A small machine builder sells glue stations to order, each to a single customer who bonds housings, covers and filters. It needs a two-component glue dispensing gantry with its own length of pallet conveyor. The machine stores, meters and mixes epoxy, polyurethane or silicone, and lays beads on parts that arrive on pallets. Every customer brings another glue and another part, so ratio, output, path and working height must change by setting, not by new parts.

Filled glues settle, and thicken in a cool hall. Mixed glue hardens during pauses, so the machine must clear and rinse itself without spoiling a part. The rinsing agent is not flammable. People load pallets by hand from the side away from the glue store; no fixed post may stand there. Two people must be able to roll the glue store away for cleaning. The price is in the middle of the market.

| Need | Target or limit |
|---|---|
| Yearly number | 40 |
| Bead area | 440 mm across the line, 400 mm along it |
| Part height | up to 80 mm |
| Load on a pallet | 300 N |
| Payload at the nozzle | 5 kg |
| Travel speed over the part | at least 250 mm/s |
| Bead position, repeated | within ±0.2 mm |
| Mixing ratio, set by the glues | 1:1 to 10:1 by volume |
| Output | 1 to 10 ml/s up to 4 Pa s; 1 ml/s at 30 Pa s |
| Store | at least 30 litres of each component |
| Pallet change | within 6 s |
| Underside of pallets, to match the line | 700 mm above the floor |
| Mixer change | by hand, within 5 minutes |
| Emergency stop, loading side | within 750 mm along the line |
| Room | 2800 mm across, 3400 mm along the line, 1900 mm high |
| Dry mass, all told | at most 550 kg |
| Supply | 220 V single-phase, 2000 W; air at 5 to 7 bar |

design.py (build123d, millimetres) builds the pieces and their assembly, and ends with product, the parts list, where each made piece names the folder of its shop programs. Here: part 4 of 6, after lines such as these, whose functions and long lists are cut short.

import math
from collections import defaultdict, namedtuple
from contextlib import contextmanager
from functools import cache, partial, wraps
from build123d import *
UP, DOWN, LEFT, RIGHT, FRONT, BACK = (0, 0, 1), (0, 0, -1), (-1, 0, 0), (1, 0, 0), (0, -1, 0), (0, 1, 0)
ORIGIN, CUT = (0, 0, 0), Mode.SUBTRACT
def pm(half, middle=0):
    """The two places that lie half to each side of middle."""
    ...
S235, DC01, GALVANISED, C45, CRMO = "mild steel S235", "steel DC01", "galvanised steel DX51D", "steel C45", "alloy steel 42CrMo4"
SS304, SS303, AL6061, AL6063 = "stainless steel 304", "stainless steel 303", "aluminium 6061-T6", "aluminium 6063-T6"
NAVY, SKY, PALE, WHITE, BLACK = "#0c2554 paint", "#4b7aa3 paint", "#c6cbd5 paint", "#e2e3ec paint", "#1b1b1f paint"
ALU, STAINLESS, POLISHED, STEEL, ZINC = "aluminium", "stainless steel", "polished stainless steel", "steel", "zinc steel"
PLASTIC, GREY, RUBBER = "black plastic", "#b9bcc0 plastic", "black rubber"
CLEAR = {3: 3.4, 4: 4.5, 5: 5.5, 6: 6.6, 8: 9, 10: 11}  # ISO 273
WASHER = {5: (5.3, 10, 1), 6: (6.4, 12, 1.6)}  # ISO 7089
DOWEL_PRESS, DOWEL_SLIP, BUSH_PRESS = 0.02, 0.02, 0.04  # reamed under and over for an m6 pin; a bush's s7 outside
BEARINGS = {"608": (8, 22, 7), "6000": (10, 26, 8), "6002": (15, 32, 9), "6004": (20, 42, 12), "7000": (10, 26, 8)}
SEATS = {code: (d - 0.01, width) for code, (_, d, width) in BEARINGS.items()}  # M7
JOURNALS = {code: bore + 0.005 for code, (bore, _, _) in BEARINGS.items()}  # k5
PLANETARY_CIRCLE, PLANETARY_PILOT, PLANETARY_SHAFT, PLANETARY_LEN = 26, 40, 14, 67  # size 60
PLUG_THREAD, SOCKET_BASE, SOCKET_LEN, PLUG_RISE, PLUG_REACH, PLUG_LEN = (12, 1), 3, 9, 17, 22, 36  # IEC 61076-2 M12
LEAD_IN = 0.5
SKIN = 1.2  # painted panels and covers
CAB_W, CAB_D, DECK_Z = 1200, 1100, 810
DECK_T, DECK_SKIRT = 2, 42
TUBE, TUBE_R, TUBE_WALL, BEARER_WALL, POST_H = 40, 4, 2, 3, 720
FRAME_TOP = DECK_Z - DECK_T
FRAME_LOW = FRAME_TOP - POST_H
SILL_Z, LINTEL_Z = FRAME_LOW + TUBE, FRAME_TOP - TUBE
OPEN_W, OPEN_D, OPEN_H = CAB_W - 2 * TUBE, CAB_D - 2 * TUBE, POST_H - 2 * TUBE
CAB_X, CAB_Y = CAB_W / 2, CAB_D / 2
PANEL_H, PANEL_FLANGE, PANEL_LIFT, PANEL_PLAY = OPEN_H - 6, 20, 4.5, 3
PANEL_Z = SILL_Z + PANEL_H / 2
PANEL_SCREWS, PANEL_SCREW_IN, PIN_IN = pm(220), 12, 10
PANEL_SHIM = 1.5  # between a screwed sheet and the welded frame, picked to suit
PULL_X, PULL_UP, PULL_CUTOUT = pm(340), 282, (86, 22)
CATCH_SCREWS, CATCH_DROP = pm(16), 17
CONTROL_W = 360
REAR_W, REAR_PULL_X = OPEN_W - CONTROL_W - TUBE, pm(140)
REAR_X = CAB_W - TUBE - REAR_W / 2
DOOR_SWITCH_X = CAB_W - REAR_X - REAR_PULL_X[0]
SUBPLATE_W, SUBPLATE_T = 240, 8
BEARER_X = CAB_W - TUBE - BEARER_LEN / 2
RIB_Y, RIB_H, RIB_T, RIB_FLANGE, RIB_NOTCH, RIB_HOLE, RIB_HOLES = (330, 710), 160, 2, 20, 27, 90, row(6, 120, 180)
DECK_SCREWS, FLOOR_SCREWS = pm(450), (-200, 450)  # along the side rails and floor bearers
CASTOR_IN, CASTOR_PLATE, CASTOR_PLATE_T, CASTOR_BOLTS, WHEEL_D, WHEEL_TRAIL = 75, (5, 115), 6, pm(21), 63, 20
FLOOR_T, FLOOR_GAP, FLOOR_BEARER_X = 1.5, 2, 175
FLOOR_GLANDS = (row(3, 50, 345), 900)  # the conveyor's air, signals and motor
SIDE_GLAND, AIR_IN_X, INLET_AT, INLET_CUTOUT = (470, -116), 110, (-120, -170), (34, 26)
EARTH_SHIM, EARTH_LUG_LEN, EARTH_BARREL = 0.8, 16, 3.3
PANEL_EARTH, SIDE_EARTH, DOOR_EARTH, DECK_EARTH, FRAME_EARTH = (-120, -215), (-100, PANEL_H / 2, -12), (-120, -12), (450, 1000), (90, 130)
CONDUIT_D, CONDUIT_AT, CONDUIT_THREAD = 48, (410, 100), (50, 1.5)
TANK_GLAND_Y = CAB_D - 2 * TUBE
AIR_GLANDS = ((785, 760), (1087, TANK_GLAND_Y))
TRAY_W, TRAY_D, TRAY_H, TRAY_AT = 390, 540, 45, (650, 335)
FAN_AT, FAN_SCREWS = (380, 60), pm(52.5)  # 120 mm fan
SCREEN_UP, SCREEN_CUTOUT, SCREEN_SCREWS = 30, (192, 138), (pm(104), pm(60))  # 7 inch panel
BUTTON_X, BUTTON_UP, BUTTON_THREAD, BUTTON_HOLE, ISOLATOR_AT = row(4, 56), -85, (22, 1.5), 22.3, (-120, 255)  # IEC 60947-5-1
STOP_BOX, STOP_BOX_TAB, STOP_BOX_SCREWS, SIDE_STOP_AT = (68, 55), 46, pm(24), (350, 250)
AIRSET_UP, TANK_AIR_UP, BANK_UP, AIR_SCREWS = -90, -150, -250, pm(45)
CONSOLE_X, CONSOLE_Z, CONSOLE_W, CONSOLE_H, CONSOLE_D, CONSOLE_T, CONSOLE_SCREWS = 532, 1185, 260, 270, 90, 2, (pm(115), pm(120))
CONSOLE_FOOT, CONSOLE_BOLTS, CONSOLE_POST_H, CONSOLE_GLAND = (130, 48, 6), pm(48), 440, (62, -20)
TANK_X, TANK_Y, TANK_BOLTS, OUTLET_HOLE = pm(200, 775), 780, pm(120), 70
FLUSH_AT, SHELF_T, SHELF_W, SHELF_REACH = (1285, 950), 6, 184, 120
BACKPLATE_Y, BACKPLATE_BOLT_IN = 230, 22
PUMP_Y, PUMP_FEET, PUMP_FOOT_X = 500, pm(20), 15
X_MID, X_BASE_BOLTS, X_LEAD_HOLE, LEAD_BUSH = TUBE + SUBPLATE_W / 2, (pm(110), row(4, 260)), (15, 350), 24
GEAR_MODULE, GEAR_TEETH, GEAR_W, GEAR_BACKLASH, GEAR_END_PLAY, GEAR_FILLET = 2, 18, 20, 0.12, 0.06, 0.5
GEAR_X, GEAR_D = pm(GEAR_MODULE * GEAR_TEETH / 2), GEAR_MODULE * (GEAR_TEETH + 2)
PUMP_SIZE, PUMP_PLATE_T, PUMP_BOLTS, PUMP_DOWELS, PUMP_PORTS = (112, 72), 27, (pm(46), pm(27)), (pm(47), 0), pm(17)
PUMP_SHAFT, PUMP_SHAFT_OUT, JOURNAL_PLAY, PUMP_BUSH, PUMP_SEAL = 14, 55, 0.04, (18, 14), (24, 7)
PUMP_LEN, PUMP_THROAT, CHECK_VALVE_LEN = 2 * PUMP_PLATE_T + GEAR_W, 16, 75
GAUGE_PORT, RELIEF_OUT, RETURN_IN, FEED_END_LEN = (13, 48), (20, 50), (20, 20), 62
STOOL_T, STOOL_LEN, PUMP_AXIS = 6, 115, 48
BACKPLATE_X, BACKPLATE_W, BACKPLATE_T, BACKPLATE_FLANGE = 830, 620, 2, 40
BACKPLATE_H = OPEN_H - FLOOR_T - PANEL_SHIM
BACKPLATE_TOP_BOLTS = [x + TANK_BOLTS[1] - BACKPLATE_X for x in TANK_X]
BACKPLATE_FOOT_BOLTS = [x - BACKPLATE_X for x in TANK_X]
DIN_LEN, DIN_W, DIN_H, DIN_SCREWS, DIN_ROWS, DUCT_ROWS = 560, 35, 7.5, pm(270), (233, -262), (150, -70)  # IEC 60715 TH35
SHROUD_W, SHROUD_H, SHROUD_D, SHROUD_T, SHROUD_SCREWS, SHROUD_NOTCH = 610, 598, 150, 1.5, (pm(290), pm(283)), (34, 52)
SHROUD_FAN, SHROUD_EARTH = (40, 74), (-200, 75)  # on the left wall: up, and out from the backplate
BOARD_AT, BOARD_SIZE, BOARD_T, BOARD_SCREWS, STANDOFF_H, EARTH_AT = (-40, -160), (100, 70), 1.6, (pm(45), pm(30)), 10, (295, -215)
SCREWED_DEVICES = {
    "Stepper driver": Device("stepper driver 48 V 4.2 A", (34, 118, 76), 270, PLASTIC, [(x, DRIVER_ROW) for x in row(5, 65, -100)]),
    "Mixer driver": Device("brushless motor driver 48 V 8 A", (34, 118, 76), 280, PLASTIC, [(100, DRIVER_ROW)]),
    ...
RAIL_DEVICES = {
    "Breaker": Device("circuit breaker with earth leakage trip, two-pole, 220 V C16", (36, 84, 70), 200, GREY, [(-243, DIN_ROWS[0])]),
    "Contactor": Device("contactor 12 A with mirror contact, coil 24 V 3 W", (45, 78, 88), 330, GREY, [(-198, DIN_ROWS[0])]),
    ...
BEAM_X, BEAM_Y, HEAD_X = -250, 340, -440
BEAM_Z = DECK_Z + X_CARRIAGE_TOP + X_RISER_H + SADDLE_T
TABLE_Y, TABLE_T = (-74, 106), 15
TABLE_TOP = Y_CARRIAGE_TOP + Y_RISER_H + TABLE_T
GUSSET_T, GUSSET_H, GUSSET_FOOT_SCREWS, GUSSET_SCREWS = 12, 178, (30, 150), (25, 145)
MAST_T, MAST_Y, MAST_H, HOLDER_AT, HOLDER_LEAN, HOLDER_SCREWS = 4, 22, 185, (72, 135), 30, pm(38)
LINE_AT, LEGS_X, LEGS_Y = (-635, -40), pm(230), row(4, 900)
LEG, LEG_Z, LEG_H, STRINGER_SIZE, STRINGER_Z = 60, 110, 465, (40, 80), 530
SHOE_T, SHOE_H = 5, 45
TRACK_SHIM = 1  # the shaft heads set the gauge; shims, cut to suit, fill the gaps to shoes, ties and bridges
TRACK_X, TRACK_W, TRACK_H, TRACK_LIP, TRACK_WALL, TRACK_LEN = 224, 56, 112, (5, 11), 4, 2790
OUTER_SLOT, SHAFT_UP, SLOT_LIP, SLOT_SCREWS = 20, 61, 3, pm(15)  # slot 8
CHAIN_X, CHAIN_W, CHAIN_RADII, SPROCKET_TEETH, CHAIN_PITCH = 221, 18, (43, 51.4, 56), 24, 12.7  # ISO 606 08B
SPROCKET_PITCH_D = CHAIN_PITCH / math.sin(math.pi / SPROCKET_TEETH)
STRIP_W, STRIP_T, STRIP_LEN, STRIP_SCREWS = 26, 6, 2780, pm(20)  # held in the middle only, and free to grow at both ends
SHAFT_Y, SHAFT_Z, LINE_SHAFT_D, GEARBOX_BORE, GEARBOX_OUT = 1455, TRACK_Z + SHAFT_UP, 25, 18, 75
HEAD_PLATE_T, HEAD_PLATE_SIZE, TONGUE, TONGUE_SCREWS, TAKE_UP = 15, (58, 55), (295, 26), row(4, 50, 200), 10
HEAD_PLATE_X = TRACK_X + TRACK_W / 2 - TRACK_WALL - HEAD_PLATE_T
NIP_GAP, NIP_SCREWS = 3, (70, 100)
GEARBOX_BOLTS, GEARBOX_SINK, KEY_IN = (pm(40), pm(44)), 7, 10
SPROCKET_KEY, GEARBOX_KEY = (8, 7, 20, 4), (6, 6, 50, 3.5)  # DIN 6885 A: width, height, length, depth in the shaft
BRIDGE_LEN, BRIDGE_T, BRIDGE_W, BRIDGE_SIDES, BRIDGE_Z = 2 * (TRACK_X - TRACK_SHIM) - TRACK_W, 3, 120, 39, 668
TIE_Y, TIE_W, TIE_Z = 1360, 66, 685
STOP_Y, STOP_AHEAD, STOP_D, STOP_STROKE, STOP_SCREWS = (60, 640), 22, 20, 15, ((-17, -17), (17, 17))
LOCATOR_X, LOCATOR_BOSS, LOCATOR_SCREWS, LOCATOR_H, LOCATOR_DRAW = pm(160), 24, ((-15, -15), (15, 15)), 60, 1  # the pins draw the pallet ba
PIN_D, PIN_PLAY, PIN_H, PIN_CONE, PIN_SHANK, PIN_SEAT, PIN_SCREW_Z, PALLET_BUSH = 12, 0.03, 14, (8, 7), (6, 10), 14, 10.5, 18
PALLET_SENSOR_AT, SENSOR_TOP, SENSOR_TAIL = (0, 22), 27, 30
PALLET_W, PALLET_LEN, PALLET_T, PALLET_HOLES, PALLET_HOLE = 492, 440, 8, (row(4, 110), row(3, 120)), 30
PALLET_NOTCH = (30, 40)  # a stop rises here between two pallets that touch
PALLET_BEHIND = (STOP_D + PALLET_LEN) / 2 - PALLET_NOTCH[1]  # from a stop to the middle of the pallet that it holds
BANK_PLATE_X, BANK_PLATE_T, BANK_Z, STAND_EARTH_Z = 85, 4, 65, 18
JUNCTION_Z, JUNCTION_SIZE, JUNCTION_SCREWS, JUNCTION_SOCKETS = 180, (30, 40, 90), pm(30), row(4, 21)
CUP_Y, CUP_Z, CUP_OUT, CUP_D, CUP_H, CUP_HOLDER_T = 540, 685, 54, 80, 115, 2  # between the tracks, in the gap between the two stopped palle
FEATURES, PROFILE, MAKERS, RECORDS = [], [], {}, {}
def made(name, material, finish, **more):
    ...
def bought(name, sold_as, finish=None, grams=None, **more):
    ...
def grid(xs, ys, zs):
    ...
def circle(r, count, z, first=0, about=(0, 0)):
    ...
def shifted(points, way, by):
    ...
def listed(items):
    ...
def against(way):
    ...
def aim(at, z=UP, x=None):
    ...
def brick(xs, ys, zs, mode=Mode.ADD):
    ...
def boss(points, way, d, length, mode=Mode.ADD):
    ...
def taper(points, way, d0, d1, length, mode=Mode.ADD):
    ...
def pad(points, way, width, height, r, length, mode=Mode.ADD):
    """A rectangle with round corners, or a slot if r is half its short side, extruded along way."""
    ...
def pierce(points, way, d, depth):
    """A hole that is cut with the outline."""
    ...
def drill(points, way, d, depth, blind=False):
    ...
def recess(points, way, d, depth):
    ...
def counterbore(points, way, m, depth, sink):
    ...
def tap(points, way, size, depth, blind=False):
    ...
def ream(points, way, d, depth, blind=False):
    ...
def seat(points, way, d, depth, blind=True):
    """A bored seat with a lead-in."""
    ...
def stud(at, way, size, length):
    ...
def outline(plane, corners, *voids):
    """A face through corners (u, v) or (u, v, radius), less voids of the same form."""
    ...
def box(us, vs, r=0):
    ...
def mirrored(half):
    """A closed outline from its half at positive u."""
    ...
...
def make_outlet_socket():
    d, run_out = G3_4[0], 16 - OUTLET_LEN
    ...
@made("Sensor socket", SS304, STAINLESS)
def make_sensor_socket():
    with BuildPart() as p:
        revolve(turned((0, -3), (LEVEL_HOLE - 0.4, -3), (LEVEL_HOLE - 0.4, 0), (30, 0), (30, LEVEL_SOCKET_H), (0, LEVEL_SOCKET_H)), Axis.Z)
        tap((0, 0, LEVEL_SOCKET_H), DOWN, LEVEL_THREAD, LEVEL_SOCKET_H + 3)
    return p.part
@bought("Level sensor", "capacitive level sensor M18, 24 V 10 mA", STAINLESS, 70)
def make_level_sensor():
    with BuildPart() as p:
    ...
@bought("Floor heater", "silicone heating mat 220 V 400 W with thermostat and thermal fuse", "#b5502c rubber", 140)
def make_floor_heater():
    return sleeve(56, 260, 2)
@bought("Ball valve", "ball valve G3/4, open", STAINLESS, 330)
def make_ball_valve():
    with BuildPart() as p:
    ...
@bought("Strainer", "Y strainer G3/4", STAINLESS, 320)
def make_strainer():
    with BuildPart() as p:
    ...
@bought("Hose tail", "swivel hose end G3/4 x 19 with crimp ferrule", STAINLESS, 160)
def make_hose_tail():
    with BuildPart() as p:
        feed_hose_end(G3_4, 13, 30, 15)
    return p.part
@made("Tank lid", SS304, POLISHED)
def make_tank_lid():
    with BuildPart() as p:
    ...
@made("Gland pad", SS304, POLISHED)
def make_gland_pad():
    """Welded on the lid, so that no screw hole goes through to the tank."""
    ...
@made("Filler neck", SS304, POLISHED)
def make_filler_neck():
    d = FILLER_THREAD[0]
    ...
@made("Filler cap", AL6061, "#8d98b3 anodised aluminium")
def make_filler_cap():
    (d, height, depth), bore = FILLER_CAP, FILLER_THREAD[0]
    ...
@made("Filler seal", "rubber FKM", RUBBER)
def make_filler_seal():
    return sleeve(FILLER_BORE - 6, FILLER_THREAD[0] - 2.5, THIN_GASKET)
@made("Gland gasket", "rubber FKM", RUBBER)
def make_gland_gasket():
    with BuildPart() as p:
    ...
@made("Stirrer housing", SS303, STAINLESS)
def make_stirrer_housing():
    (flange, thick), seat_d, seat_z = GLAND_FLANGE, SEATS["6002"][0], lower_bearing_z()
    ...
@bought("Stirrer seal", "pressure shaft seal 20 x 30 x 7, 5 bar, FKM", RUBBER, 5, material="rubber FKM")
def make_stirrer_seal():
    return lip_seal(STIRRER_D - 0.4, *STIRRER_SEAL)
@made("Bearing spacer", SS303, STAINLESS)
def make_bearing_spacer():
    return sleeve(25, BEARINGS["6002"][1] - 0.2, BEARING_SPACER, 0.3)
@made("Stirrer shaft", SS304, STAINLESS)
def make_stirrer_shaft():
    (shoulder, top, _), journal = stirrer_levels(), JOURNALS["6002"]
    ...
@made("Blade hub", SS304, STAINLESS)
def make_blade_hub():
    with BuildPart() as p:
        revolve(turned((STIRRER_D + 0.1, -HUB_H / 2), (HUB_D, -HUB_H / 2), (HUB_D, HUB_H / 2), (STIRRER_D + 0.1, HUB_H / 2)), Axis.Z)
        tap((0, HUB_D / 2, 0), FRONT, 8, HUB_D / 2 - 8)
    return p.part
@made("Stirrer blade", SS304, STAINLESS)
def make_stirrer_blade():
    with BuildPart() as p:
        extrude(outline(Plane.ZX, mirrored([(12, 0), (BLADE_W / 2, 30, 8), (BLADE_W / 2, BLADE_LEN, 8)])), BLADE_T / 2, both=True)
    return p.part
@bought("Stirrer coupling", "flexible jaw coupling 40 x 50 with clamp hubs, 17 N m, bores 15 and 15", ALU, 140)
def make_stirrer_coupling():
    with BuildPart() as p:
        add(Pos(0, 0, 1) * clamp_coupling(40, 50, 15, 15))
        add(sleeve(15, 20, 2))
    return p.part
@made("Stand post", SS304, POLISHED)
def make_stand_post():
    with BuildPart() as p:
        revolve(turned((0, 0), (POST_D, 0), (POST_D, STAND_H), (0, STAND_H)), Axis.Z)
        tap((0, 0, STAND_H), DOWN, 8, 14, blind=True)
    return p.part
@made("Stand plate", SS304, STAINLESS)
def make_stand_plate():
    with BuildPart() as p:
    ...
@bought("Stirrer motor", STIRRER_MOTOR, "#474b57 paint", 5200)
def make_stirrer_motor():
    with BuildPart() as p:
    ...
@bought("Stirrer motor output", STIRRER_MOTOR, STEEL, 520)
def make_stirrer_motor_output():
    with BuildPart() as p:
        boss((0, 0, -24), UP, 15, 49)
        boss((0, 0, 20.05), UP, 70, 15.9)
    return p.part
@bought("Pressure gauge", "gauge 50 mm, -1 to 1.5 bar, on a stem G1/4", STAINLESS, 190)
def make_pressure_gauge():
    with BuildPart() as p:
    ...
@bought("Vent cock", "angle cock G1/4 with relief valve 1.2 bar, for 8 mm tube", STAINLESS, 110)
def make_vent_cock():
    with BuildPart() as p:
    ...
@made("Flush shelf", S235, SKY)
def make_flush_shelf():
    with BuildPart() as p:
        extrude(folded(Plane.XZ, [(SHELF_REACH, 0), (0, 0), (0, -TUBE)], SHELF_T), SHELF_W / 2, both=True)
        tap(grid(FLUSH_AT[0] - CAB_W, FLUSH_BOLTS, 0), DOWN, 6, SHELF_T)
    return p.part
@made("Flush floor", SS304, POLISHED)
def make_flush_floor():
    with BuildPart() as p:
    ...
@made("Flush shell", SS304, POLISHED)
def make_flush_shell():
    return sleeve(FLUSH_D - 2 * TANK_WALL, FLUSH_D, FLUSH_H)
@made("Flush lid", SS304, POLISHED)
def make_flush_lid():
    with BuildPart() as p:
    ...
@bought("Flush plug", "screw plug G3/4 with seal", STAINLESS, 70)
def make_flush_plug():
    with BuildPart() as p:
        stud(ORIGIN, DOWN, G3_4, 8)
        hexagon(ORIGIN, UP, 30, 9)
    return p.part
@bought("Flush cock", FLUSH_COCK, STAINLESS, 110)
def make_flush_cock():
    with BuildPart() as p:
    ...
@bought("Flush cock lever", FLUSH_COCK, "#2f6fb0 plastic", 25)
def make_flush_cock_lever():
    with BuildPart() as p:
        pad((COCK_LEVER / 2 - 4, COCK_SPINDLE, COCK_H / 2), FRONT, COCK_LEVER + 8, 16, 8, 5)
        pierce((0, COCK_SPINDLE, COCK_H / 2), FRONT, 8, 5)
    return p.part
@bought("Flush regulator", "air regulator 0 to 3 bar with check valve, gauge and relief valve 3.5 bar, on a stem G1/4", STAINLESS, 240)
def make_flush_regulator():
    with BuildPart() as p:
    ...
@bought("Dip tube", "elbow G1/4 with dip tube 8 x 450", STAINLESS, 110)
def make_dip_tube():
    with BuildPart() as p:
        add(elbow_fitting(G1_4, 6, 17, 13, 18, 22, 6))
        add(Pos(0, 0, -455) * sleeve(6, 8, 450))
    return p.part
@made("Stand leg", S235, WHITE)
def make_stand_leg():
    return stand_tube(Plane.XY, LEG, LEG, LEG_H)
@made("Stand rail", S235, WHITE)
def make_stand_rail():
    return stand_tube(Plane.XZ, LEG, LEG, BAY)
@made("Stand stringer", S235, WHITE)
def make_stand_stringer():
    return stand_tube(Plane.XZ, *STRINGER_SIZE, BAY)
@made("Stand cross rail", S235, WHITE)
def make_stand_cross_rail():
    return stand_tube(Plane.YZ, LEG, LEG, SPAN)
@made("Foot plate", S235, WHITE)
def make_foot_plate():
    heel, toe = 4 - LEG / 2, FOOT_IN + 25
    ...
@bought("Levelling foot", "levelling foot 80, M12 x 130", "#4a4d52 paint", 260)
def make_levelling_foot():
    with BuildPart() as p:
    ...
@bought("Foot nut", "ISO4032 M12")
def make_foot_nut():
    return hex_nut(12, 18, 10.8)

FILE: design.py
@made("Track shoe", S235, WHITE)
def make_track_shoe():
    """Caps a leg; its origin is the inner corner of its angle."""
    with BuildPart() as p:
        extrude(folded(Plane.XZ, [(LEGS_X[1] - LEG / 2 - TRACK_X - TRACK_W / 2 - TRACK_SHIM, -SHOE_T), (SHOE_T, -SHOE_T), (SHOE_T, SHOE_H - SHOE_T)], SHOE_T), LEG / 2, both=True)
        pierce(grid(0, SLOT_SCREWS, OUTER_SLOT), RIGHT, 7, SHOE_T)
    return p.part


@made("Track shim", SS304, STAINLESS)
def make_track_shim():
    with BuildPart() as p:
        extrude(outline(Plane.YZ, box(pm(25), (-12, 16), 2)), TRACK_SHIM, dir=RIGHT)
        pad(grid(0, SLOT_SCREWS, -10), RIGHT, 7, 27, 3.5, TRACK_SHIM, CUT)
    return p.part


@made("Valve plate", S235, WHITE)
def make_valve_plate():
    with BuildPart() as p:
        extrude(outline(Plane.YZ, mirrored([(24, 0), (55, BANK_Z - 15, 5), (55, BANK_Z + 15, 5), (20, BANK_Z + 45, 5), (20, JUNCTION_Z + 42, 5)])), BANK_PLATE_T, dir=LEFT)
        pierce(grid(0, AIR_SCREWS, BANK_Z) + grid(0, 0, (STAND_EARTH_Z, *(JUNCTION_Z + z for z in JUNCTION_SCREWS))), LEFT, CLEAR[4], BANK_PLATE_T)
    return p.part


def junction_sockets():
    return [Socket((JUNCTION_SIZE[0] / 2, JUNCTION_SIZE[1] / 2, z), BACK, RIGHT) for z in JUNCTION_SOCKETS]


@bought("Junction box", "junction box with four keyed M12 sockets, one of them for 220 V with earth", PLASTIC, 170)
def make_junction_box():
    depth, width, height = JUNCTION_SIZE
    with BuildPart() as p:
        pad(ORIGIN, RIGHT, width, height, 4, depth)
        for each in junction_sockets():
            socket(*each)
        tap(grid(0, 0, JUNCTION_SCREWS), RIGHT, 4, 10)
    return p.part


@made("Cup holder", SS304, STAINLESS)
def make_cup_holder():
    slot = SHAFT_Z - CUP_Z
    with BuildPart() as p:
        extrude(folded(Plane.XZ, [(CUP_OUT + CUP_D / 2 + 10, 0), (0, 0), (0, slot - 12)], CUP_HOLDER_T), CUP_D / 2 + 10, both=True)
        pierce((CUP_OUT, 0, 0), DOWN, CUP_D + 1, CUP_HOLDER_T)
        pierce(grid(0, SLOT_SCREWS, slot), RIGHT, 7, CUP_HOLDER_T)
    return p.part


@bought("Purge cup", "throw-away cup 0.45 litre", "#e8ebf0 plastic", 20, material="PP")
def make_purge_cup():
    with BuildPart() as p:
        revolve(turned((0, -CUP_H), (CUP_D - 14, -CUP_H), (CUP_D, 0), (CUP_D + 9, 0), (CUP_D + 9, 1.5), (CUP_D - 1.6, 1.5), (CUP_D - 15.6, 1 - CUP_H), (0, 1 - CUP_H), edge=0), Axis.Z)
    return p.part


def tee_slot(side, z, depth):
    face, lip, back = (side * (TRACK_W / 2 - v) for v in (0, SLOT_LIP, depth))
    return [(face, z - 4), (lip, z - 4), (lip, z - 7), (back, z - 7), (back, z + 7), (lip, z + 7), (lip, z + 4), (face, z + 4)][::side]


@made("Track", AL6063, ALU)
def make_track():
    half, room, bed = TRACK_W / 2, TRACK_W / 2 - TRACK_WALL, SHAFT_UP + CHAIN_RADII[0] - STRIP_T
    left, right = pm(STRIP_W / 2 + 0.2, CHAIN_X - TRACK_X)
    top, web = TRACK_H + TRACK_LIP[1], SHAFT_UP - TONGUE[1] - 0.5
    rim = [(-half, 0, 1), (half - SHOE_T, 0), (half, SHOE_T), *tee_slot(1, OUTER_SLOT, 12), (half, top, 1), (half - TRACK_LIP[0], top, 1), (half - TRACK_LIP[0], TRACK_H),
           (right, TRACK_H, 1), (right, bed), (left, bed), (left, TRACK_H, 1), (-half, TRACK_H, 1), *tee_slot(-1, SHAFT_UP, 10)]
    upper = [(-room, web), (room, web), (room, TRACK_H - TRACK_WALL), (right + TRACK_WALL, TRACK_H - TRACK_WALL), (right + TRACK_WALL, bed - TRACK_WALL), (-room, bed - TRACK_WALL),
             (-room, SHAFT_UP + 11), (10 - room, SHAFT_UP + 11), (10 - room, SHAFT_UP - 11), (-room, SHAFT_UP - 11)]
    with BuildPart() as p:
        extrude(outline(Plane.XZ, rim, upper, box((-room, room - 12), (TRACK_WALL, web - TRACK_WALL), 1)), TRACK_LEN / 2, both=True)
        pad(grid(half, [side * (SHAFT_Y - y) for side in (-1, 1) for y in TONGUE_SCREWS], SHAFT_UP), LEFT, CLEAR[6] + TAKE_UP, CLEAR[6], CLEAR[6] / 2, TRACK_WALL, CUT)
        tap(grid(CHAIN_X - TRACK_X, STRIP_SCREWS, bed), DOWN, 4, TRACK_WALL)
    return p.part


@made("Wear strip", "HDPE", "white plastic")
def make_wear_strip():
    with BuildPart() as p:
        brick(pm(STRIP_W / 2), pm(STRIP_LEN / 2), (-STRIP_T, 0))
        counterbore(grid(0, STRIP_SCREWS, 0), DOWN, 4, STRIP_T, 3)
    return p.part


@bought("Slot nut", "double slot nut 8, 2 x M6", ZINC, 27)
def make_slot_nut():
    with BuildPart() as p:
        brick(pm(25), pm(6.5), (-6, 0))
        tap(grid(SLOT_SCREWS, 0, 0), DOWN, 6, 6)
    return p.part


def shaft_plate():
    """Its inner face is x = 0; its tongue slides in the track."""
    (reach, high), (length, half), (d, width) = HEAD_PLATE_SIZE, TONGUE, SEATS["6004"]
    extrude(outline(Plane.ZY, mirrored([(high, -reach, 6), (high, reach - TAKE_UP / 2, 2), (half, reach - TAKE_UP / 2, 2), (half, length, 6)])), HEAD_PLATE_T, dir=RIGHT)
    seat(ORIGIN, RIGHT, d, width)
    tap(grid(0, TONGUE_SCREWS, 0), RIGHT, 6, HEAD_PLATE_T)
    tap(grid(0, NIP_SCREWS, 0), RIGHT, 5, HEAD_PLATE_T)


@made("Shaft plate", AL6061, ALU)
def make_shaft_plate():
    with BuildPart() as p:
        shaft_plate()
        recess(ORIGIN, RIGHT, 32, BEARINGS["6004"][2] + 1)
    return p.part


@made("Gearbox plate", AL6061, ALU)
def make_gearbox_plate():
    with BuildPart() as p:
        shaft_plate()
        drill(ORIGIN, RIGHT, 32, HEAD_PLATE_T)
        counterbore(grid(0, *GEARBOX_BOLTS), RIGHT, 6, HEAD_PLATE_T, GEARBOX_SINK)
    return p.part


@made("Nip guard", AL6061, "black anodised aluminium")
def make_nip_guard():
    """Inside the chain's loop, it fills the wedges where the chain runs on to the sprocket."""
    back, horn, tail, end = HEAD_PLATE_SIZE[0] - TAKE_UP / 2, CHAIN_RADII[0] - NIP_GAP, TONGUE[1], NIP_SCREWS[1] + 12
    with BuildPart() as p:
        extrude(outline(Plane.ZY, mirrored([(horn, 38), (horn, back, 2), (tail, back, 2), (tail, end, 6)])), HEAD_PLATE_T, dir=LEFT)
        pierce(ORIGIN, LEFT, 2 * (CHAIN_RADII[1] + NIP_GAP), HEAD_PLATE_T)
        drill(grid(0, NIP_SCREWS, 0), LEFT, CLEAR[5], HEAD_PLATE_T)
    return p.part


def journal_end():
    return HEAD_PLATE_X + BEARINGS["6004"][2]


def gearbox_middle():
    return HEAD_PLATE_X + HEAD_PLATE_T + GEARBOX_OUT


def line_shaft(*far_end):
    journal = JOURNALS["6004"]
    revolve(turned((0, -journal_end()), (journal, -journal_end()), (journal, -HEAD_PLATE_X), (LINE_SHAFT_D, -HEAD_PLATE_X), (LINE_SHAFT_D, HEAD_PLATE_X), (journal, HEAD_PLATE_X),
                   (journal, journal_end()), *far_end), Axis.Z)
    keyway(pm(CHAIN_X - KEY_IN), LINE_SHAFT_D, SPROCKET_KEY)


@made("Drive shaft", C45, "blackened steel")
def make_drive_shaft():
    end = gearbox_middle() + 37
    with BuildPart() as p:
        line_shaft((GEARBOX_BORE, journal_end()), (GEARBOX_BORE, end), (0, end))
        keyway(gearbox_middle(), GEARBOX_BORE, GEARBOX_KEY)
    return p.part


@made("Tail shaft", C45, "blackened steel")
def make_tail_shaft():
    with BuildPart() as p:
        line_shaft((0, journal_end()))
    return p.part


@bought("Sprocket", "sprocket 08B, 24 teeth, bore 25 with keyway", "blackened steel", 600)
def make_sprocket():
    width, height, _, depth = SPROCKET_KEY
    with BuildPart() as p:
        with BuildSketch():
            Circle(CHAIN_RADII[1])
            with PolarLocations(SPROCKET_PITCH_D / 2 + 3, SPROCKET_TEETH, 180 / SPROCKET_TEETH):
                SlotCenterToCenter(6, 8.7, mode=CUT)
        extrude(amount=3.6, both=True)
        boss(ORIGIN, DOWN, 50, 24)
        pierce((0, 0, 4), DOWN, LINE_SHAFT_D + 0.02, 30)
        brick((0, LINE_SHAFT_D / 2 + height - depth + 0.3), pm(width / 2), (-24, 4), CUT)
        tap((25, 0, -KEY_IN - 3), LEFT, 6, 10)
    return p.part


@bought("Chain", "roller chain 08B with snap-on caps, 482 links", "#9a9da3 plastic", 5200, material="steel")
def make_chain():
    plates, rollers, caps = CHAIN_RADII
    with BuildPart() as p:
        extrude(loop(caps, caps, 2 * SHAFT_Y), CHAIN_W / 2, both=True)
        extrude(loop(plates, plates, 2 * SHAFT_Y), CHAIN_W / 2, both=True, mode=CUT)
        extrude(loop(rollers, rollers, 2 * SHAFT_Y), 3.9, both=True, mode=CUT)
    return p.part


LINE_MOTOR = "worm gearbox size 40, 50:1, with flange and motor 220 V three-phase 180 W"


@bought("Conveyor motor", LINE_MOTOR, "#12307f paint", 6300)
def make_conveyor_motor():
    worm = (-GEARBOX_OUT, 40)
    with BuildPart() as p:
        pad(ORIGIN, LEFT, 100, 108, 10, 8)
        boss(ORIGIN, LEFT, 72, GEARBOX_OUT + 40)
        pad((-GEARBOX_OUT - 35, 10, 2), RIGHT, 122, 104, 10, 70)
        boss((*worm, 62), DOWN, 56, 135)
        boss((*worm, -70), DOWN, 138, 18)
        boss((*worm, -88), DOWN, 112, 130)
        with Locations((*worm, -153)), PolarLocations(58, 20):
            Box(12, 3, 120)  # cooling ribs
        boss((*worm, -215), DOWN, 130, 58)
        taper((*worm, -273), DOWN, 130, 106, 14)
        pad((worm[0], worm[1] + 50, -135), BACK, 76, 76, 6, 50)  # terminal box
        pad(grid(-GEARBOX_OUT - 35, (-38, 52), pm(36, 2)), RIGHT, 16, 20, 4, 10, CUT)
        pierce(ORIGIN, LEFT, 30.1, GEARBOX_OUT + 40)
        pierce((10 - GEARBOX_OUT, 0, 0), LEFT, 64.2, 20)
        tap(grid(0, *GEARBOX_BOLTS), LEFT, 6, 8)
    return p.part


@bought("Worm wheel", LINE_MOTOR, STEEL, 600)
def make_worm_wheel():
    width, height, _, depth = GEARBOX_KEY
    with BuildPart() as p:
        boss((39 - GEARBOX_OUT, 0, 0), LEFT, 30, 78)
        boss((9.95 - GEARBOX_OUT, 0, 0), LEFT, 64, 19.9)
        pierce(ORIGIN, LEFT, GEARBOX_BORE + 0.02, 2 * GEARBOX_OUT)
        brick((-2 * GEARBOX_OUT, 0), pm(width / 2), (0, GEARBOX_BORE / 2 + height - depth + 0.3), CUT)
    return p.part


def cross_member(width, top):
    pan(BRIDGE_LEN, width, top - SHAFT_Z + 12, BRIDGE_T, BRIDGE_SIDES)
    for way in (LEFT, RIGHT):
        pierce(grid(-way[0] * BRIDGE_LEN / 2, SLOT_SCREWS, SHAFT_Z - top), way, 7, BRIDGE_T)


@made("Cross tie", S235, ZINC)
def make_cross_tie():
    with BuildPart() as p:
        cross_member(TIE_W, TIE_Z)
    return p.part


@made("Stop bridge", S235, "#3a3b42 paint")
def make_stop_bridge():
    with BuildPart() as p:
        cross_member(BRIDGE_W, BRIDGE_Z)
        pierce((0, -STOP_AHEAD, 0), DOWN, 30.5, BRIDGE_T)
        ream(grid(LOCATOR_X, -STOP_AHEAD, 0), DOWN, LOCATOR_BOSS, BRIDGE_T)
        for x, pattern in ((0, STOP_SCREWS), *((x, LOCATOR_SCREWS) for x in LOCATOR_X)):
            pierce([(x + u, v - STOP_AHEAD, 0) for u, v in pattern], DOWN, CLEAR[5], BRIDGE_T)
        tap((*PALLET_SENSOR_AT, 0), DOWN, (12, 1), BRIDGE_T)
    return p.part


STOPPER = "stopper cylinder 32 x 15 with reed switch"


@bought("Stop cylinder", STOPPER, ALU, 300)
def make_stop_cylinder():
    with BuildPart() as p:
        pad(ORIGIN, DOWN, 45, 45, 4, 85)
        boss(ORIGIN, UP, 30, 20)
        pierce((0, 0, 20), DOWN, STOP_D + 0.06, 70)
        pierce((0, 0, -45), DOWN, 32.06, 12 + STOP_STROKE)
        tap([(*at, 0) for at in STOP_SCREWS], DOWN, 5, 12)
    return p.part


@bought("Stop rod", STOPPER, "blackened steel", 270)
def make_stop_rod():
    with BuildPart() as p:
        revolve(turned((0, -57), (32, -57), (32, -45), (STOP_D, -45), (STOP_D, 43, 2), (0, 43)), Axis.Z)
    return p.part


LOCATOR = "compact cylinder 20 x 15 with guided, non-rotating rod and reed switch"


@bought("Locator cylinder", LOCATOR, ALU, 190)
def make_locator_cylinder():
    with BuildPart() as p:
        pad(ORIGIN, DOWN, 40, 40, 4, LOCATOR_H)
        boss(ORIGIN, UP, LOCATOR_BOSS - 0.03, 8)
        pierce((0, 0, 8), DOWN, 14.04, 40)
        pierce((0, 0, -25), DOWN, 20.06, 10 + STOP_STROKE)
        tap([(*at, 0) for at in LOCATOR_SCREWS], DOWN, 5, 12)
    return p.part


@bought("Locator rod", LOCATOR, STEEL, 85)
def make_locator_rod():
    piston = -25 - STOP_STROKE
    with BuildPart() as p:
        revolve(turned((0, piston - 10), (20, piston - 10), (20, piston), (14, piston), (14, PIN_SEAT), (0, PIN_SEAT)), Axis.Z)
        seat((0, 0, PIN_SEAT), DOWN, PIN_SHANK[0] + DOWEL_SLIP, PIN_SHANK[1] + 1)
        tap((7, 0, PIN_SCREW_Z), LEFT, 3, 5)
    return p.part


def locating_pin():
    (tip, cone), (shank, grip), d = PIN_CONE, PIN_SHANK, PIN_D - PIN_PLAY
    revolve(turned((0, -grip), (shank, -grip), (shank, 0), (d, 0, 0), (d, PIN_H - cone), (tip, PIN_H), (0, PIN_H)), Axis.Z)


@bought("Round pin", "hardened locating pin 12 with tapered nose", STEEL, 13)
def make_round_pin():
    with BuildPart() as p:
        locating_pin()
    return p.part


@bought("Diamond pin", "hardened diamond locating pin 12 with tapered nose", STEEL, 10)
def make_diamond_pin():  # relieved toward the round pin
    with BuildPart() as p:
        locating_pin()
        extrude(outline(Plane.XY, mirrored([(1, -7), (4.5, 0), (1, 7)])), PIN_H, both=True, mode=Mode.INTERSECT)
    return p.part


@bought("Pallet sensor", "inductive sensor M12, 4 mm on any metal, 24 V 10 mA", PLASTIC, 25)
def make_pallet_sensor():
    with BuildPart() as p:
        stud((0, 0, SENSOR_TOP), DOWN, PLUG_THREAD, SENSOR_TOP + SENSOR_TAIL)
        keyed_mouth((0, 0, -SENSOR_TAIL), DOWN, RIGHT)
    return p.part


@bought("Sensor nut", "ISO4035 M12x1")
def make_sensor_nut():
    return hex_nut((12, 1), 18, 6)


def pallet_bushes():
    """A pair at each end, so that a pallet runs either way round."""
    return grid(LOCATOR_X, pm(PALLET_BEHIND + LOCATOR_DRAW), 0)


@made("Pallet", AL6061, "#a4b1b1 anodised aluminium")
def make_pallet():
    with BuildPart() as p:
        pad(ORIGIN, UP, PALLET_W, PALLET_LEN, 10, PALLET_T)
        pad(grid(0, pm(PALLET_LEN / 2), 0), UP, PALLET_NOTCH[0], 2 * PALLET_NOTCH[1], 4, PALLET_T, CUT)
        pierce(grid(*PALLET_HOLES, 0), UP, PALLET_HOLE, PALLET_T)
        ream(pallet_bushes(), UP, PALLET_BUSH, PALLET_T)
    return p.part


@bought("Pallet bush", "hardened locating bush 12 x 18 x 8", STEEL, 9, material="steel")
def make_pallet_bush():
    return sleeve(PIN_D, PALLET_BUSH + BUSH_PRESS, PALLET_T, LEAD_IN)


# ---------------------------------------------------------------- putting it together

PLACES, BODIES, JOINS, STEPS, MOVING = defaultdict(list), {"frame": []}, [], [[]], ["frame"]
MEMBERS = {}  # the room that each welded member takes


@contextmanager
def body(name):
    """What is put inside this block moves as one."""
    MOVING.append(name)
    yield
    MOVING.pop()


@contextmanager
def bench(name, way=UP, travel=300, **step):
    """What is put inside this block is built aside, and comes in whole."""
    STEPS.append([])
    yield
    steps = STEPS.pop()
    STEPS[-1] += [{"group": name, "steps": steps}, {"put": ["@" + name], **(step or {"from": way, "travel": travel})}]


def turned_to(place, way):
    return [round(v, 6) + 0 for v in (place * Pos(way)).position - place.position]


def put(name, places, way=UP, travel=150, to=None, by=None, **step):
    """Copies of a piece as the next step. They come from way (in the piece's own axes), and are joined to others by a kind of join."""
    copies, steps = [], {}
    for place in listed(places):
        PLACES[name].append(place)
        copies.append(f"{name}-{len(PLACES[name])}")
        source = turned_to(place, way)
        steps.setdefault(tuple(source), {"put": [], **(step or {"from": source, "travel": travel})})["put"].append(copies[-1])
    STEPS[-1] += steps.values()
    BODIES.setdefault(MOVING[-1], []).extend(copies)
    if by:
        join(copies, to, by)
    return copies


def join(these, those, kind):
    for k in range(max(len(these), len(those))):
        JOINS.append([these[k % len(these)], those[k % len(those)], kind])


def together():
    """The last two steps are one."""
    last = STEPS[-1].pop()
    STEPS[-1][-1]["put"] += last["put"]


def unit(fixed, moving, place, moves_with, way=UP, travel=150):
    """The two parts of a bought unit, in one step."""
    first = put(fixed, place, way, travel)
    with body(moves_with):
        second = put(moving, place, way, travel)
    together()
    return first, second

def standard(name, sold_as, make, *sizes, **more):
    if name not in MAKERS:
        bought(name, sold_as, **more)(partial(make, *sizes))
    return name


def screws(m, length, frame, points, way, head="Cap", **step):
    """Screws whose heads bear at points of frame, driven along way. Those on the arm, head, pumps, stirrers and shafts get medium threadlocker."""
    norm, make = {"Cap": ("ISO4762", make_cap_screw), "Button": ("ISO7380", make_button_screw), "Set": ("ISO4026", make_set_screw)}[head]
    name = standard(f"{head} screw M{m}x{length}", f"{norm} M{m}x{length}", make, m, length)
    return put(name, [f * aim(p, against(way)) for f in listed(frame) for p in listed(points)], **(step or dict(travel=length + 15)))


def slot_screws(m, length, frame, points, way):
    """Screws with washers, for slots."""
    put(standard(f"Washer M{m}", f"ISO7089 M{m}", sleeve, *WASHER[m]), [frame * aim(p, against(way)) for p in points], travel=20)
    screws(m, length, frame, shifted(points, way, -WASHER[m][2]), way)


def rivet_nuts(m, frames, points, way, sheet=None):
    """Set along way into a sheet, or into the welded member whose face they lie on."""
    name = standard(f"Rivet nut M{m}", f"knurled blind rivet nut M{m}, small head", make_rivet_nut, m, finish=ZINC, material="steel")
    places = [f * aim(p, against(way)) for f in listed(frames) for p in listed(points)]
    walls = sheet or [next(copy for copy, room in MEMBERS.items() if all(a < v < b for a, v, b in zip(room.min, point(place, DOWN), room.max))) for place in places]
    put(name, places, travel=30, to=walls, by="crimp")


def buffers(sizes, places):
    return put(standard("Buffer {}x{}".format(*sizes), "polyurethane rubber buffer {} x {}, 90 Shore A, stud M{}".format(*sizes), make_buffer, *sizes, finish=RUBBER, grams=sizes[0] * sizes[1] // 30), places, travel=30)


def dowels(d, length, frame, points, way, to):
    name = standard(f"Dowel {d}x{length}", f"ISO2338 {d}x{length}", make_dowel, d, length)
    return put(name, [frame * aim(p, way) for p in listed(points)], DOWN, length + 15, to, "press")


def locating_dowels(dowel, frame, points, way, to):
    """Pressed along way into a face, from which they stand out."""
    dowels(dowel.d, dowel.length, frame, shifted(points, way, -dowel.out), way, to)


def key(sizes, place):
    put(standard("Key {}x{}x{}".format(*sizes), "parallel key DIN 6885 A {} x {} x {}".format(*sizes), make_key, *sizes, finish=STEEL), place, RIGHT, 20)


PLUGS = {}  # where each plug's lead leaves it, along z


def plug_in(what, frame, at=ORIGIN, way=UP, key=RIGHT, name="Angle plug"):
    place = frame * aim(at, way, key) * Pos(0, 0, SOCKET_BASE)
    put(name, place, travel=12)
    PLUGS[what] = place * (Pos(0, 0, PLUG_LEN) if name == "Straight plug" else aim((PLUG_REACH, 0, PLUG_RISE), RIGHT))


def bearing(code, place, housing, inner_body, way=UP):
    """A ball bearing, pressed into its housing; gives its inner ring."""
    sold_as, more = ("angular contact bearing 7000 A, 10 x 26 x 8", dict(finish=STEEL, grams=10)) if code == "7000" else (f"BEARING {code}", {})
    rings = [standard(f"Bearing {code} {side} ring", sold_as, make_bearing_ring, code, side == "outer", **more) for side in ("outer", "inner")]
    outer, inner = unit(*rings, place, inner_body, way)
    join(outer, housing, "press")
    return inner


def weld_up(copies):
    """MIG welds wherever two members of a frame meet."""
    for copy in copies:
        name, _, number = copy.rpartition("-")
        MEMBERS[copy] = (PLACES[name][int(number) - 1] * MAKERS[name]()).bounding_box()
    for k, a in enumerate(copies):
        for b in copies[:k]:
            shared = sorted(min(p, q) - max(u, v) for p, q, u, v in zip(MEMBERS[a].max, MEMBERS[b].max, MEMBERS[a].min, MEMBERS[b].min))
            if shared[0] > -0.1 and shared[1] > 3:
                join([a], [b], "weld")


def point(frame, at=ORIGIN):
    return [round(v, 3) for v in (frame * Pos(at)).position]


JOINTS, COUPLES, STOPS, DRIVES = [], [], [], []


def joint(name, kind, on, moves, frame, axis=UP, **more):
    JOINTS.append({"name": name, "type": kind, "on": on, "moves": moves, "at": point(frame), "axis": turned_to(frame, axis), **more})


def drive(name, by, rated, peak, speed, **more):
    DRIVES.append({"joint": name, "by": by, "rated": rated, "peak": peak, "speed": speed, **more})


def record(name):
    """The piece's entry in the parts list, with its threads."""
    threads = [{"male": f.kind == "male", "d": f.d, "pitch": f.pitch, "from": f.at, "to": shifted(f.at, f.way, f.depth)[0]} for f in MAKERS[name]().features if f.pitch]
    return {**RECORDS[name], **({"threads": threads} if threads else {})}


def copies_of(name):
    return [place * MAKERS[name]() for place in PLACES[name]]


def corners(inset, z):
    """The cabinet's four corners, each turned so that +x and +y look inward."""
    spots = [(inset, inset), (CAB_W - inset, inset), (CAB_W - inset, CAB_D - inset), (inset, CAB_D - inset)]
    return [Pos(x, y, z) * Rot(0, 0, 90 * k) for k, (x, y) in enumerate(spots)]


def cable_glands(points, sheet, way=UP):
    put("Cable gland", [aim(p, way) for p in points], travel=30)
    put("Cable gland nut", [aim(p, against(way)) for p in shifted(points, way, -sheet)], travel=30)


def shims(m, frame, points, way, sheet):
    """Stuck on a sheet's flange, they fill the gap to the frame at points."""
    name = standard(f"Shim M{m}", f"self-adhesive shim washer {m + 1} x {2 * m + 6}, 0.5 to 2.5 thick", sleeve, m + 1, 2 * m + 6, PANEL_SHIM, finish=ZINC, material="steel")
    put(name, [frame * aim(p, way) for p in shifted(points, way, -PANEL_SHIM)], travel=20, to=sheet, by="glue")


def pillars(length, frame, points):
    put(standard(f"Pillar M5x{length}", f"hexagon spacer M5 x {length}, male and female", make_pillar, length, finish=ALU, material="aluminium"), [frame * Pos(p) for p in points], travel=30)


def emergency_stop(place):
    put("Stop box", place)
    put("Emergency stop", place * Pos(0, 0, STOP_BOX[1]))


def earth_lugs(place, lugs):
    """The washer bites through the coating; the first lug points along +y, a second along -y."""
    put("Earth lock washer", place, travel=30)
    for k in range(lugs):
        put("Earth lug", place * Pos(0, 0, (k + 1) * EARTH_SHIM) * Rot(0, 0, 180 * k), travel=30)
    return place * Pos(0, 0, (lugs + 1) * EARTH_SHIM)


def earth_stud(place, sheet, lugs=1):
    put("Earth stud", place * aim((0, 0, -sheet), DOWN), travel=30)
    put("Earth nut", earth_lugs(place, lugs), travel=30)
    return place


BONDS = []  # lugs that are wired to the earth terminals


def build_cabinet_frame():
    low, high, near, far = FRAME_LOW + TUBE / 2, FRAME_TOP - TUBE / 2, TUBE / 2, CAB_D - TUBE / 2
    members = put("Long rail", Pos(CAB_X, near, low))
    members += put("Floor bearer", [Pos(x, CAB_Y, low) for x in (FLOOR_BEARER_X, *TANK_X)])
    members += put("Long rail", Pos(CAB_X, far, low) * Rot(0, 0, 180))
    members += put("Cabinet post", corners(TUBE / 2, FRAME_LOW))
    members += put("Side rail", [Pos(x, CAB_Y, low) * Rot(0, 180, 0) for x in (near, CAB_W - near)], DOWN)  # holes down, as vents
    members += put("Flush shelf", Pos(CAB_W, FLUSH_AT[1], SILL_Z), RIGHT)
    members += put("Mullion", Pos(1.5 * TUBE + CONTROL_W, far, SILL_Z), BACK)
    members += put("Long rail", [Pos(CAB_X, near, high) * Rot(180, 0, 0), Pos(CAB_X, far, high) * Rot(0, 180, 0)], DOWN)
    members += put("Side rail", [Pos(x, CAB_Y, high) for x in (near, 1.5 * TUBE + SUBPLATE_W, CAB_W - near)])
    members += put("Deck bearer", [Pos(BEARER_X, TANK_Y + y, high) for y in TANK_BOLTS])
    members += put("Deck bearer", Pos(BEARER_X, BACKPLATE_Y + BACKPLATE_BOLT_IN, high) * Rot(180, 0, 0), DOWN)
    subplate = put("Arm subplate", Pos(X_MID, CAB_Y, FRAME_TOP))
    members += subplate
    members += put("Arm rib", [Pos(CAB_X, y, LINTEL_Z + RIB_NOTCH) for y in RIB_Y], DOWN)
    feet = corners(CASTOR_IN, FRAME_LOW - CASTOR_PLATE_T)
    members += put("Castor plate", feet, DOWN)
    weld_up(members)
    for foot in feet:
        put("Castor fork", foot, DOWN)
        put("Castor wheel", foot * aim((-11.5, -WHEEL_TRAIL, WHEEL_D / 2 - foot.position.Z), RIGHT))
        together()
    screws(6, 10, feet, grid(CASTOR_BOLTS, CASTOR_BOLTS, -3), UP)
    put("Cable bush", Pos(X_MID, CAB_Y, FRAME_TOP - SUBPLATE_T) * Pos(*X_LEAD_HOLE), DOWN, to=subplate, by="press")
    BONDS.append(Pos(X_MID, CAB_Y, FRAME_TOP - SUBPLATE_T) * aim((*FRAME_EARTH, 0), DOWN, FRONT))
    screws(4, 8, earth_lugs(BONDS[-1], 1), ORIGIN, DOWN, "Button")
    sill, spots = Pos(0, CAB_Y, SILL_Z), grid((FLOOR_BEARER_X, *TANK_X), FLOOR_SCREWS, 0)
    rivet_nuts(5, sill, spots, DOWN)
    rivet_nuts(6, sill, grid(TANK_X, floor_bolts(), 0), DOWN)
    put("Cabinet floor", Pos(CAB_X, CAB_Y, SILL_Z), path=[[0, 0, 20], [0, -CAB_D - 50, 0]])
    screws(5, 12, sill, shifted(spots, UP, FLOOR_T), DOWN, "Button")
    cable_glands(grid(*FLOOR_GLANDS, SILL_Z + FLOOR_T), FLOOR_T)


CONTROLS = aim((TUBE + CONTROL_W / 2, CAB_D, PANEL_Z), BACK, LEFT)
PANEL_STUD = CONTROLS * Pos(*PANEL_EARTH, -SKIN) * Rot(0, 180, 0)
ROUND_MULLION = [[0, -150, 0], [500, 0, 0], [0, 300, 0]]  # from behind the control panel out through the rear opening
LEFT_PANEL = aim((0, CAB_Y, PANEL_Z), LEFT, FRONT)
CONSOLE_BACK = aim((CONSOLE_X, CAB_D + CONSOLE_T, CONSOLE_Z), BACK, LEFT)
CONSOLE = CONSOLE_BACK * Pos(0, 0, CONSOLE_D + SKIN)


def build_button(head, place, **step):
    put(head, place)
    put("Contact block", place * Pos(0, 0, -SKIN), DOWN, **step)


def build_console():
    foot = Pos(CONSOLE_X, CAB_D - TUBE / 2, DECK_Z)
    with bench("console stand"):
        post = put("Console post", foot * Pos(0, 0, CONSOLE_FOOT[2]), to=put("Console foot", foot), by="weld")
        back = put("Console back", CONSOLE_BACK, to=post, by="weld")
        put("Post cap", foot * Pos(0, 0, CONSOLE_FOOT[2] + CONSOLE_POST_H), to=post, by="press")
        rivet_nuts(5, CONSOLE_BACK, grid(*CONSOLE_SCREWS, 0), DOWN, back)
        pillars(CONSOLE_D, CONSOLE_BACK, grid(*CONSOLE_SCREWS, 0))
        cable_glands([tuple(point(CONSOLE_BACK, (*CONSOLE_GLAND, -CONSOLE_T)))], CONSOLE_T, FRONT)
    screws(6, 20, foot, grid(CONSOLE_BOLTS, 0, CONSOLE_FOOT[2]), DOWN)
    with bench("console", BACK):
        put("Console case", CONSOLE)
        put("Touch screen", CONSOLE * Pos(0, SCREEN_UP))
        screws(4, 8, CONSOLE * Pos(0, SCREEN_UP), grid(*SCREEN_SCREWS, -SKIN), UP, "Button")
        for x, head in zip(BUTTON_X, ("Push button", "Push button", "Reset button", "Emergency stop")):
            build_button(head, CONSOLE * Pos(x, BUTTON_UP))
    screws(5, 10, CONSOLE, grid(*CONSOLE_SCREWS, 0), DOWN, "Button")


def build_cabinet_skin():
    left, right = LEFT_PANEL, aim((CAB_W, CAB_Y, PANEL_Z), RIGHT, BACK)
    for name, frame, width in (("Side panel", left, OPEN_D), ("Side panel", right, OPEN_D), ("Control panel", CONTROLS, CONTROL_W)):
        flanges = {way: grid(way[0] * width / 2, PANEL_SCREWS, -PANEL_SCREW_IN) for way in (LEFT, RIGHT)}
        for way, spots in flanges.items():
            rivet_nuts(4, frame, spots, way)
        with bench(f"earthed {name.lower()} {len(PLACES[name]) + 1}", turned_to(frame, UP)):
            panel = put(name, frame)
            for way, spots in flanges.items():
                shims(4, frame, spots, way, panel)
            if frame is CONTROLS:
                earth_stud(PANEL_STUD, SKIN, 2)
            else:
                BONDS.append(earth_stud(frame * aim(SIDE_EARTH, FRONT, LEFT) * Pos(0, 0, SKIN), SKIN))
                put("Grommet", frame * Pos(*SIDE_GLAND), to=panel, by="snap")
            if frame is left:
                emergency_stop(left * Pos(*SIDE_STOP_AT))
                screws(4, 8, left * Pos(*SIDE_STOP_AT), grid(STOP_BOX_SCREWS, 0, -SKIN), UP, "Button")
        for way, spots in flanges.items():
            step = dict(path=[[-30 * v for v in turned_to(frame, way)], *ROUND_MULLION]) if frame is CONTROLS else {}
            screws(4, 12, frame, shifted(spots, way, -SKIN - PANEL_SHIM), way, "Button", **step)
    put("Cabinet fan", left * Pos(*FAN_AT, -SKIN), DOWN)
    screws(4, 8, left * Pos(*FAN_AT), grid(FAN_SCREWS, FAN_SCREWS, 0), DOWN, "Button")
    build_button("Main switch", CONTROLS * Pos(*ISOLATOR_AT), path=ROUND_MULLION)
    put("Air regulator", CONTROLS * Pos(0, AIRSET_UP))
    screws(4, 8, CONTROLS, grid(AIR_SCREWS, AIRSET_UP, -SKIN), UP, "Button")
    put("Air plug", CONTROLS * aim((-25, AIRSET_UP, 33), LEFT), travel=30)
    for name, up in (("Tank regulator", TANK_AIR_UP), ("Solenoid bank", BANK_UP)):
        put(name, CONTROLS * Pos(0, up, -SKIN) * Rot(0, 180, 0))
        screws(4, 8, CONTROLS, grid(AIR_SCREWS, up, 0), DOWN, "Button")
    put("Grommet", CONTROLS * Pos(AIR_IN_X, AIRSET_UP), to=panel, by="snap")
    put("Mains inlet", CONTROLS * Pos(*INLET_AT), to=panel, by="snap")
    edge = Pos(CAB_W - TUBE / 2, CAB_Y, FRAME_TOP)
    rivet_nuts(5, edge, grid(0, DECK_SCREWS, 0), DOWN)
    rivet_nuts(6, TANKS, grid(TANK_BOLTS, TANK_BOLTS, -DECK_T), DOWN)
    rivet_nuts(6, Pos(CONSOLE_X, CAB_D - TUBE / 2), grid(CONSOLE_BOLTS, 0, FRAME_TOP), DOWN)
    with bench("fitted deck"):
        deck = put("Deck", Pos(CAB_X, CAB_Y, DECK_Z))
        BONDS.append(earth_stud(aim((*DECK_EARTH, FRAME_TOP), DOWN), DECK_T))
        put("Grommet", [Pos(*at, DECK_Z) for at in AIR_GLANDS], to=deck, by="snap")
        cable_glands(grid((*TANK_X, CONSOLE_X - CONSOLE_GLAND[0]), TANK_GLAND_Y, DECK_Z), DECK_T)
        put("Conduit gland", Pos(*CONDUIT_AT, DECK_Z))
        put("Gland nut", aim((*CONDUIT_AT, FRAME_TOP), DOWN))
    screws(5, 12, edge, grid(0, DECK_SCREWS, DECK_T), DOWN, "Button")


def close_cabinet():
    for name, frame, width, pulls in (("Front panel", Pos(CAB_X, 0), OPEN_W, PULL_X), ("Rear panel", Pos(REAR_X, CAB_D) * HALF_TURN, REAR_W, REAR_PULL_X)):
        pins = grid(pm(pulls[1] + CATCH_SCREWS[1]), PIN_IN, SILL_Z)
        rivet_nuts(4, frame, pins, DOWN)
        screws(4, 10, frame, pins, DOWN)
        spots = [frame * Pos(x, TUBE - PIN_IN, LINTEL_Z) for x in (*pulls, point(frame.inverse(), (DOOR_SWITCH_X, 0, 0))[0])]
        rivet_nuts(4, spots, grid(CATCH_SCREWS, 0, 0), UP)
        catches = put("Magnetic catch", spots[:2], DOWN)
        put("Door switch", spots[2], DOWN)
        screws(4, 12, spots, grid(CATCH_SCREWS, 0, -3), UP, "Button")
        face = frame * aim((0, 0, PANEL_Z), FRONT)
        with bench(f"earthed {name.lower()}", path=[[0, 0, PANEL_LIFT], [150 * v for v in turned_to(face, UP)]]):
            panel = put(name, face, to=catches, by="magnet")
            put("Flush pull", [face * Pos(x, PULL_UP) for x in pulls], to=panel, by="snap")
            BONDS.append(earth_stud(face * aim((width / 2 - PANEL_PLAY - SKIN, *DOOR_EARTH), LEFT), SKIN))
    tray = put("Drip pan", Pos(*TRAY_AT, DECK_Z) * Rot(180, 0, 0), DOWN, to=["Deck-1"], by="rests")
    put("Drip grate", Pos(*TRAY_AT, DECK_Z + SKIN + TRAY_H + 3), to=tray, by="rests")


PUMPS = [aim((x + PUMP_FOOT_X, PUMP_Y + STOOL_LEN / 2, SILL_Z + FLOOR_T + PUMP_AXIS), BACK, LEFT) for x in TANK_X]


def build_pumps():
    for side, pump in zip("AB", PUMPS):
        driven, idle = f"pump {side}", f"pump {side} idler"
        axes = [pump * Pos(x, 0) for x in GEAR_X]
        with bench(f"pump set {side}", path=[[0, 0, 60], [0, -750, 0]]):
            put("Pump stool", pump)
            motor, output = unit("Pump motor", "Pump motor output", axes[0] * Pos(0, 0, -STOOL_LEN), driven, DOWN)
            screws(5, 12, axes[0], circle(PLANETARY_CIRCLE, 4, STOOL_T - STOOL_LEN, 45), DOWN)
            with body(driven):
                coupling = put("Pump coupling", axes[0] * Pos(0, 0, 15 - STOOL_LEN), to=output, by="clamp", path=[[0, 23, 0], [0, 0, 100]])
            with bench(driven, BACK):
                front = put("Pump front plate", pump)
                put("Pump bush", [axis * Pos(0, 0, PUMP_PLATE_T - PUMP_BUSH[1]) for axis in axes], to=front, by="press")
                put("Pump seal", axes[0] * aim((0, 0, PUMP_SEAL[1]), DOWN), to=front, by="press")
                dowels(6, 50, pump, grid(*PUMP_DOWELS, PUMP_LEN - 10), DOWN, front)
                gears = []
                for name, moves, axis, phase in zip(("Drive gear", "Idle gear"), (driven, idle), axes, (0, 180 / GEAR_TEETH)):
                    with body(moves):
                        gears += put(name, axis * Pos(0, 0, PUMP_PLATE_T + GEAR_END_PLAY / 2) * Rot(0, 0, phase))
                    joint(moves, "hinge", "frame", moves, axis * Pos(0, 0, PUMP_LEN / 2))
                put("Pump gear plate", pump * Pos(0, 0, PUMP_PLATE_T))
                with bench(f"port plate {side}", BACK):
                    rear = put("Pump port plate", pump * Pos(0, 0, PUMP_PLATE_T + GEAR_W))
                    put("Pump bush", [axis * Pos(0, 0, PUMP_PLATE_T + GEAR_W) for axis in axes], DOWN, to=rear, by="press")
            join(coupling, gears[:1], "clamp")
            screws(6, 80, pump, grid(*PUMP_BOLTS, PUMP_LEN), DOWN)
            outlet, inlet = (pump * Pos(0, y, PUMP_LEN) for y in PUMP_PORTS)
            put("Pump nipple", inlet)
            put("Check valve", outlet)
            gauge, relief = (outlet * aim((way[0] * GAUGE_PORT[0], 0, GAUGE_PORT[1]), way) for way in (LEFT, RIGHT))
            put("Pressure switch", gauge)
            put("Relief valve", relief)
            plug_in(("pressure", side), gauge, *PRESSURE_SOCKET)
            plug_in(("pump", side), axes[0] * Pos(0, 0, -STOOL_LEN), *GEARMOTOR_SOCKET)
        screws(6, 20, pump, grid(PUMP_FOOT_X, STOOL_T - PUMP_AXIS, [f - STOOL_LEN / 2 for f in PUMP_FEET]), FRONT)
        COUPLES.append({"follows": idle, "drive": driven, "ratio": -1, "between": gears[::-1]})
        drive(driven, motor + output, 8, 17, 480)  # 0.9 N m at 800 rpm, 10:1; 12 ml/s at 80 rpm; 25 bar takes 4.5 N m


BACKPLATE = aim((BACKPLATE_X, BACKPLATE_Y, LINTEL_Z - PANEL_SHIM - BACKPLATE_H / 2), FRONT)


def build_electrics():
    bearer = grid(BACKPLATE_TOP_BOLTS, BACKPLATE_H / 2 + PANEL_SHIM, -BACKPLATE_BOLT_IN)
    rivet_nuts(6, BACKPLATE, bearer, BACK)
    with bench("wired backplate", FRONT, 400):
        plate = put("Backplate", BACKPLATE)
        rivet_nuts(4, BACKPLATE, backplate_nuts(), DOWN, plate)
        rivet_nuts(5, BACKPLATE, grid(*SHROUD_SCREWS, 0), DOWN, plate)
        pillars(SHROUD_D, BACKPLATE, grid(*SHROUD_SCREWS, 0))
        shims(6, BACKPLATE, bearer, BACK, plate)
        board = BACKPLATE * Pos(*BOARD_AT, STANDOFF_H - BACKPLATE_T)
        put("Standoff", [board * Pos(p) for p in grid(*BOARD_SCREWS, -STANDOFF_H)], DOWN, to=plate, by="press")
        put("Output board", board)
        screws(3, 6, board, grid(*BOARD_SCREWS, BOARD_T), DOWN, "Button")
        rails = put("DIN rail", [BACKPLATE * Pos(0, y) for y in DIN_ROWS])
        put("Wiring duct", [BACKPLATE * Pos(0, y) for y in DUCT_ROWS])
        screws(4, 12, BACKPLATE, grid(DIN_SCREWS, DIN_ROWS, 1) + grid(DIN_SCREWS, DUCT_ROWS, 2), DOWN, "Button")
        earth_stud(BACKPLATE * Pos(*EARTH_AT), BACKPLATE_T)
        for devices, make in ((SCREWED_DEVICES, make_screwed_device), (RAIL_DEVICES, make_rail_device)):
            for name, device in devices.items():
                standard(name, device.sold_as, make, *device.size, finish=device.finish, grams=device.grams)
                copies = put(name, [BACKPLATE * Pos(*at) for at in device.places])
                if devices is RAIL_DEVICES:
                    join(copies, [rails[DIN_ROWS.index(device.places[0][1])]], "snap")
                else:
                    screws(4, 12, BACKPLATE, device_screws(device, 3), DOWN, "Button")
    screws(6, 16, BACKPLATE, grid(BACKPLATE_TOP_BOLTS, BACKPLATE_H / 2 - BACKPLATE_T, -BACKPLATE_BOLT_IN), BACK)
    screws(6, 16, BACKPLATE, grid(BACKPLATE_FOOT_BOLTS, BACKPLATE_T - BACKPLATE_H / 2, -BACKPLATE_BOLT_IN), FRONT)


def cover_electrics():
    face, fan = BACKPLATE * Pos(0, 0, SHROUD_D + SHROUD_T), BACKPLATE * aim((-SHROUD_W / 2, *SHROUD_FAN), LEFT)
    with bench("switchgear cover", FRONT):
        put("Switchgear cover", face)
        put("Cabinet fan", fan * Pos(0, 0, -SHROUD_T), DOWN)
        screws(4, 8, fan, grid(FAN_SCREWS, FAN_SCREWS, 0), DOWN, "Button")
        BONDS.append(earth_stud(BACKPLATE * aim((-SHROUD_W / 2, *SHROUD_EARTH), LEFT, UP), SHROUD_T))
    screws(5, 10, face, grid(*SHROUD_SCREWS, 0), DOWN, "Button")


X_BASE, BEAM = Pos(X_MID, CAB_Y, DECK_Z), Pos(BEAM_X, BEAM_Y, BEAM_Z)
Z_BACK = Pos(HEAD_X, BEAM_Y + TABLE_Y[0], BEAM_Z)
MAST = Z_BACK * Pos(0, 0, TABLE_TOP + GUSSET_H + SKIN)
HOLDER = MAST * Pos(HOLDER_AT[0], MAST_Y + MAST_T, HOLDER_AT[1]) * Rot(0, -HOLDER_LEAN, 0)
QUARTER, HALF_TURN = Rot(0, 0, 90), Rot(0, 0, 180)


def build_guides(axis, guide, length, rails, blocks, moving):
    put(f"{axis} rail", rails)
    screws(guide.rail_screw, 4 * guide.rail_screw, rails, grid(rail_holes(length), 0, guide.seat), DOWN)
    with body(moving):
        for at in blocks:
            put(f"{axis} block", [rail * Pos(at, 0) for rail in rails], RIGHT, length + 300)
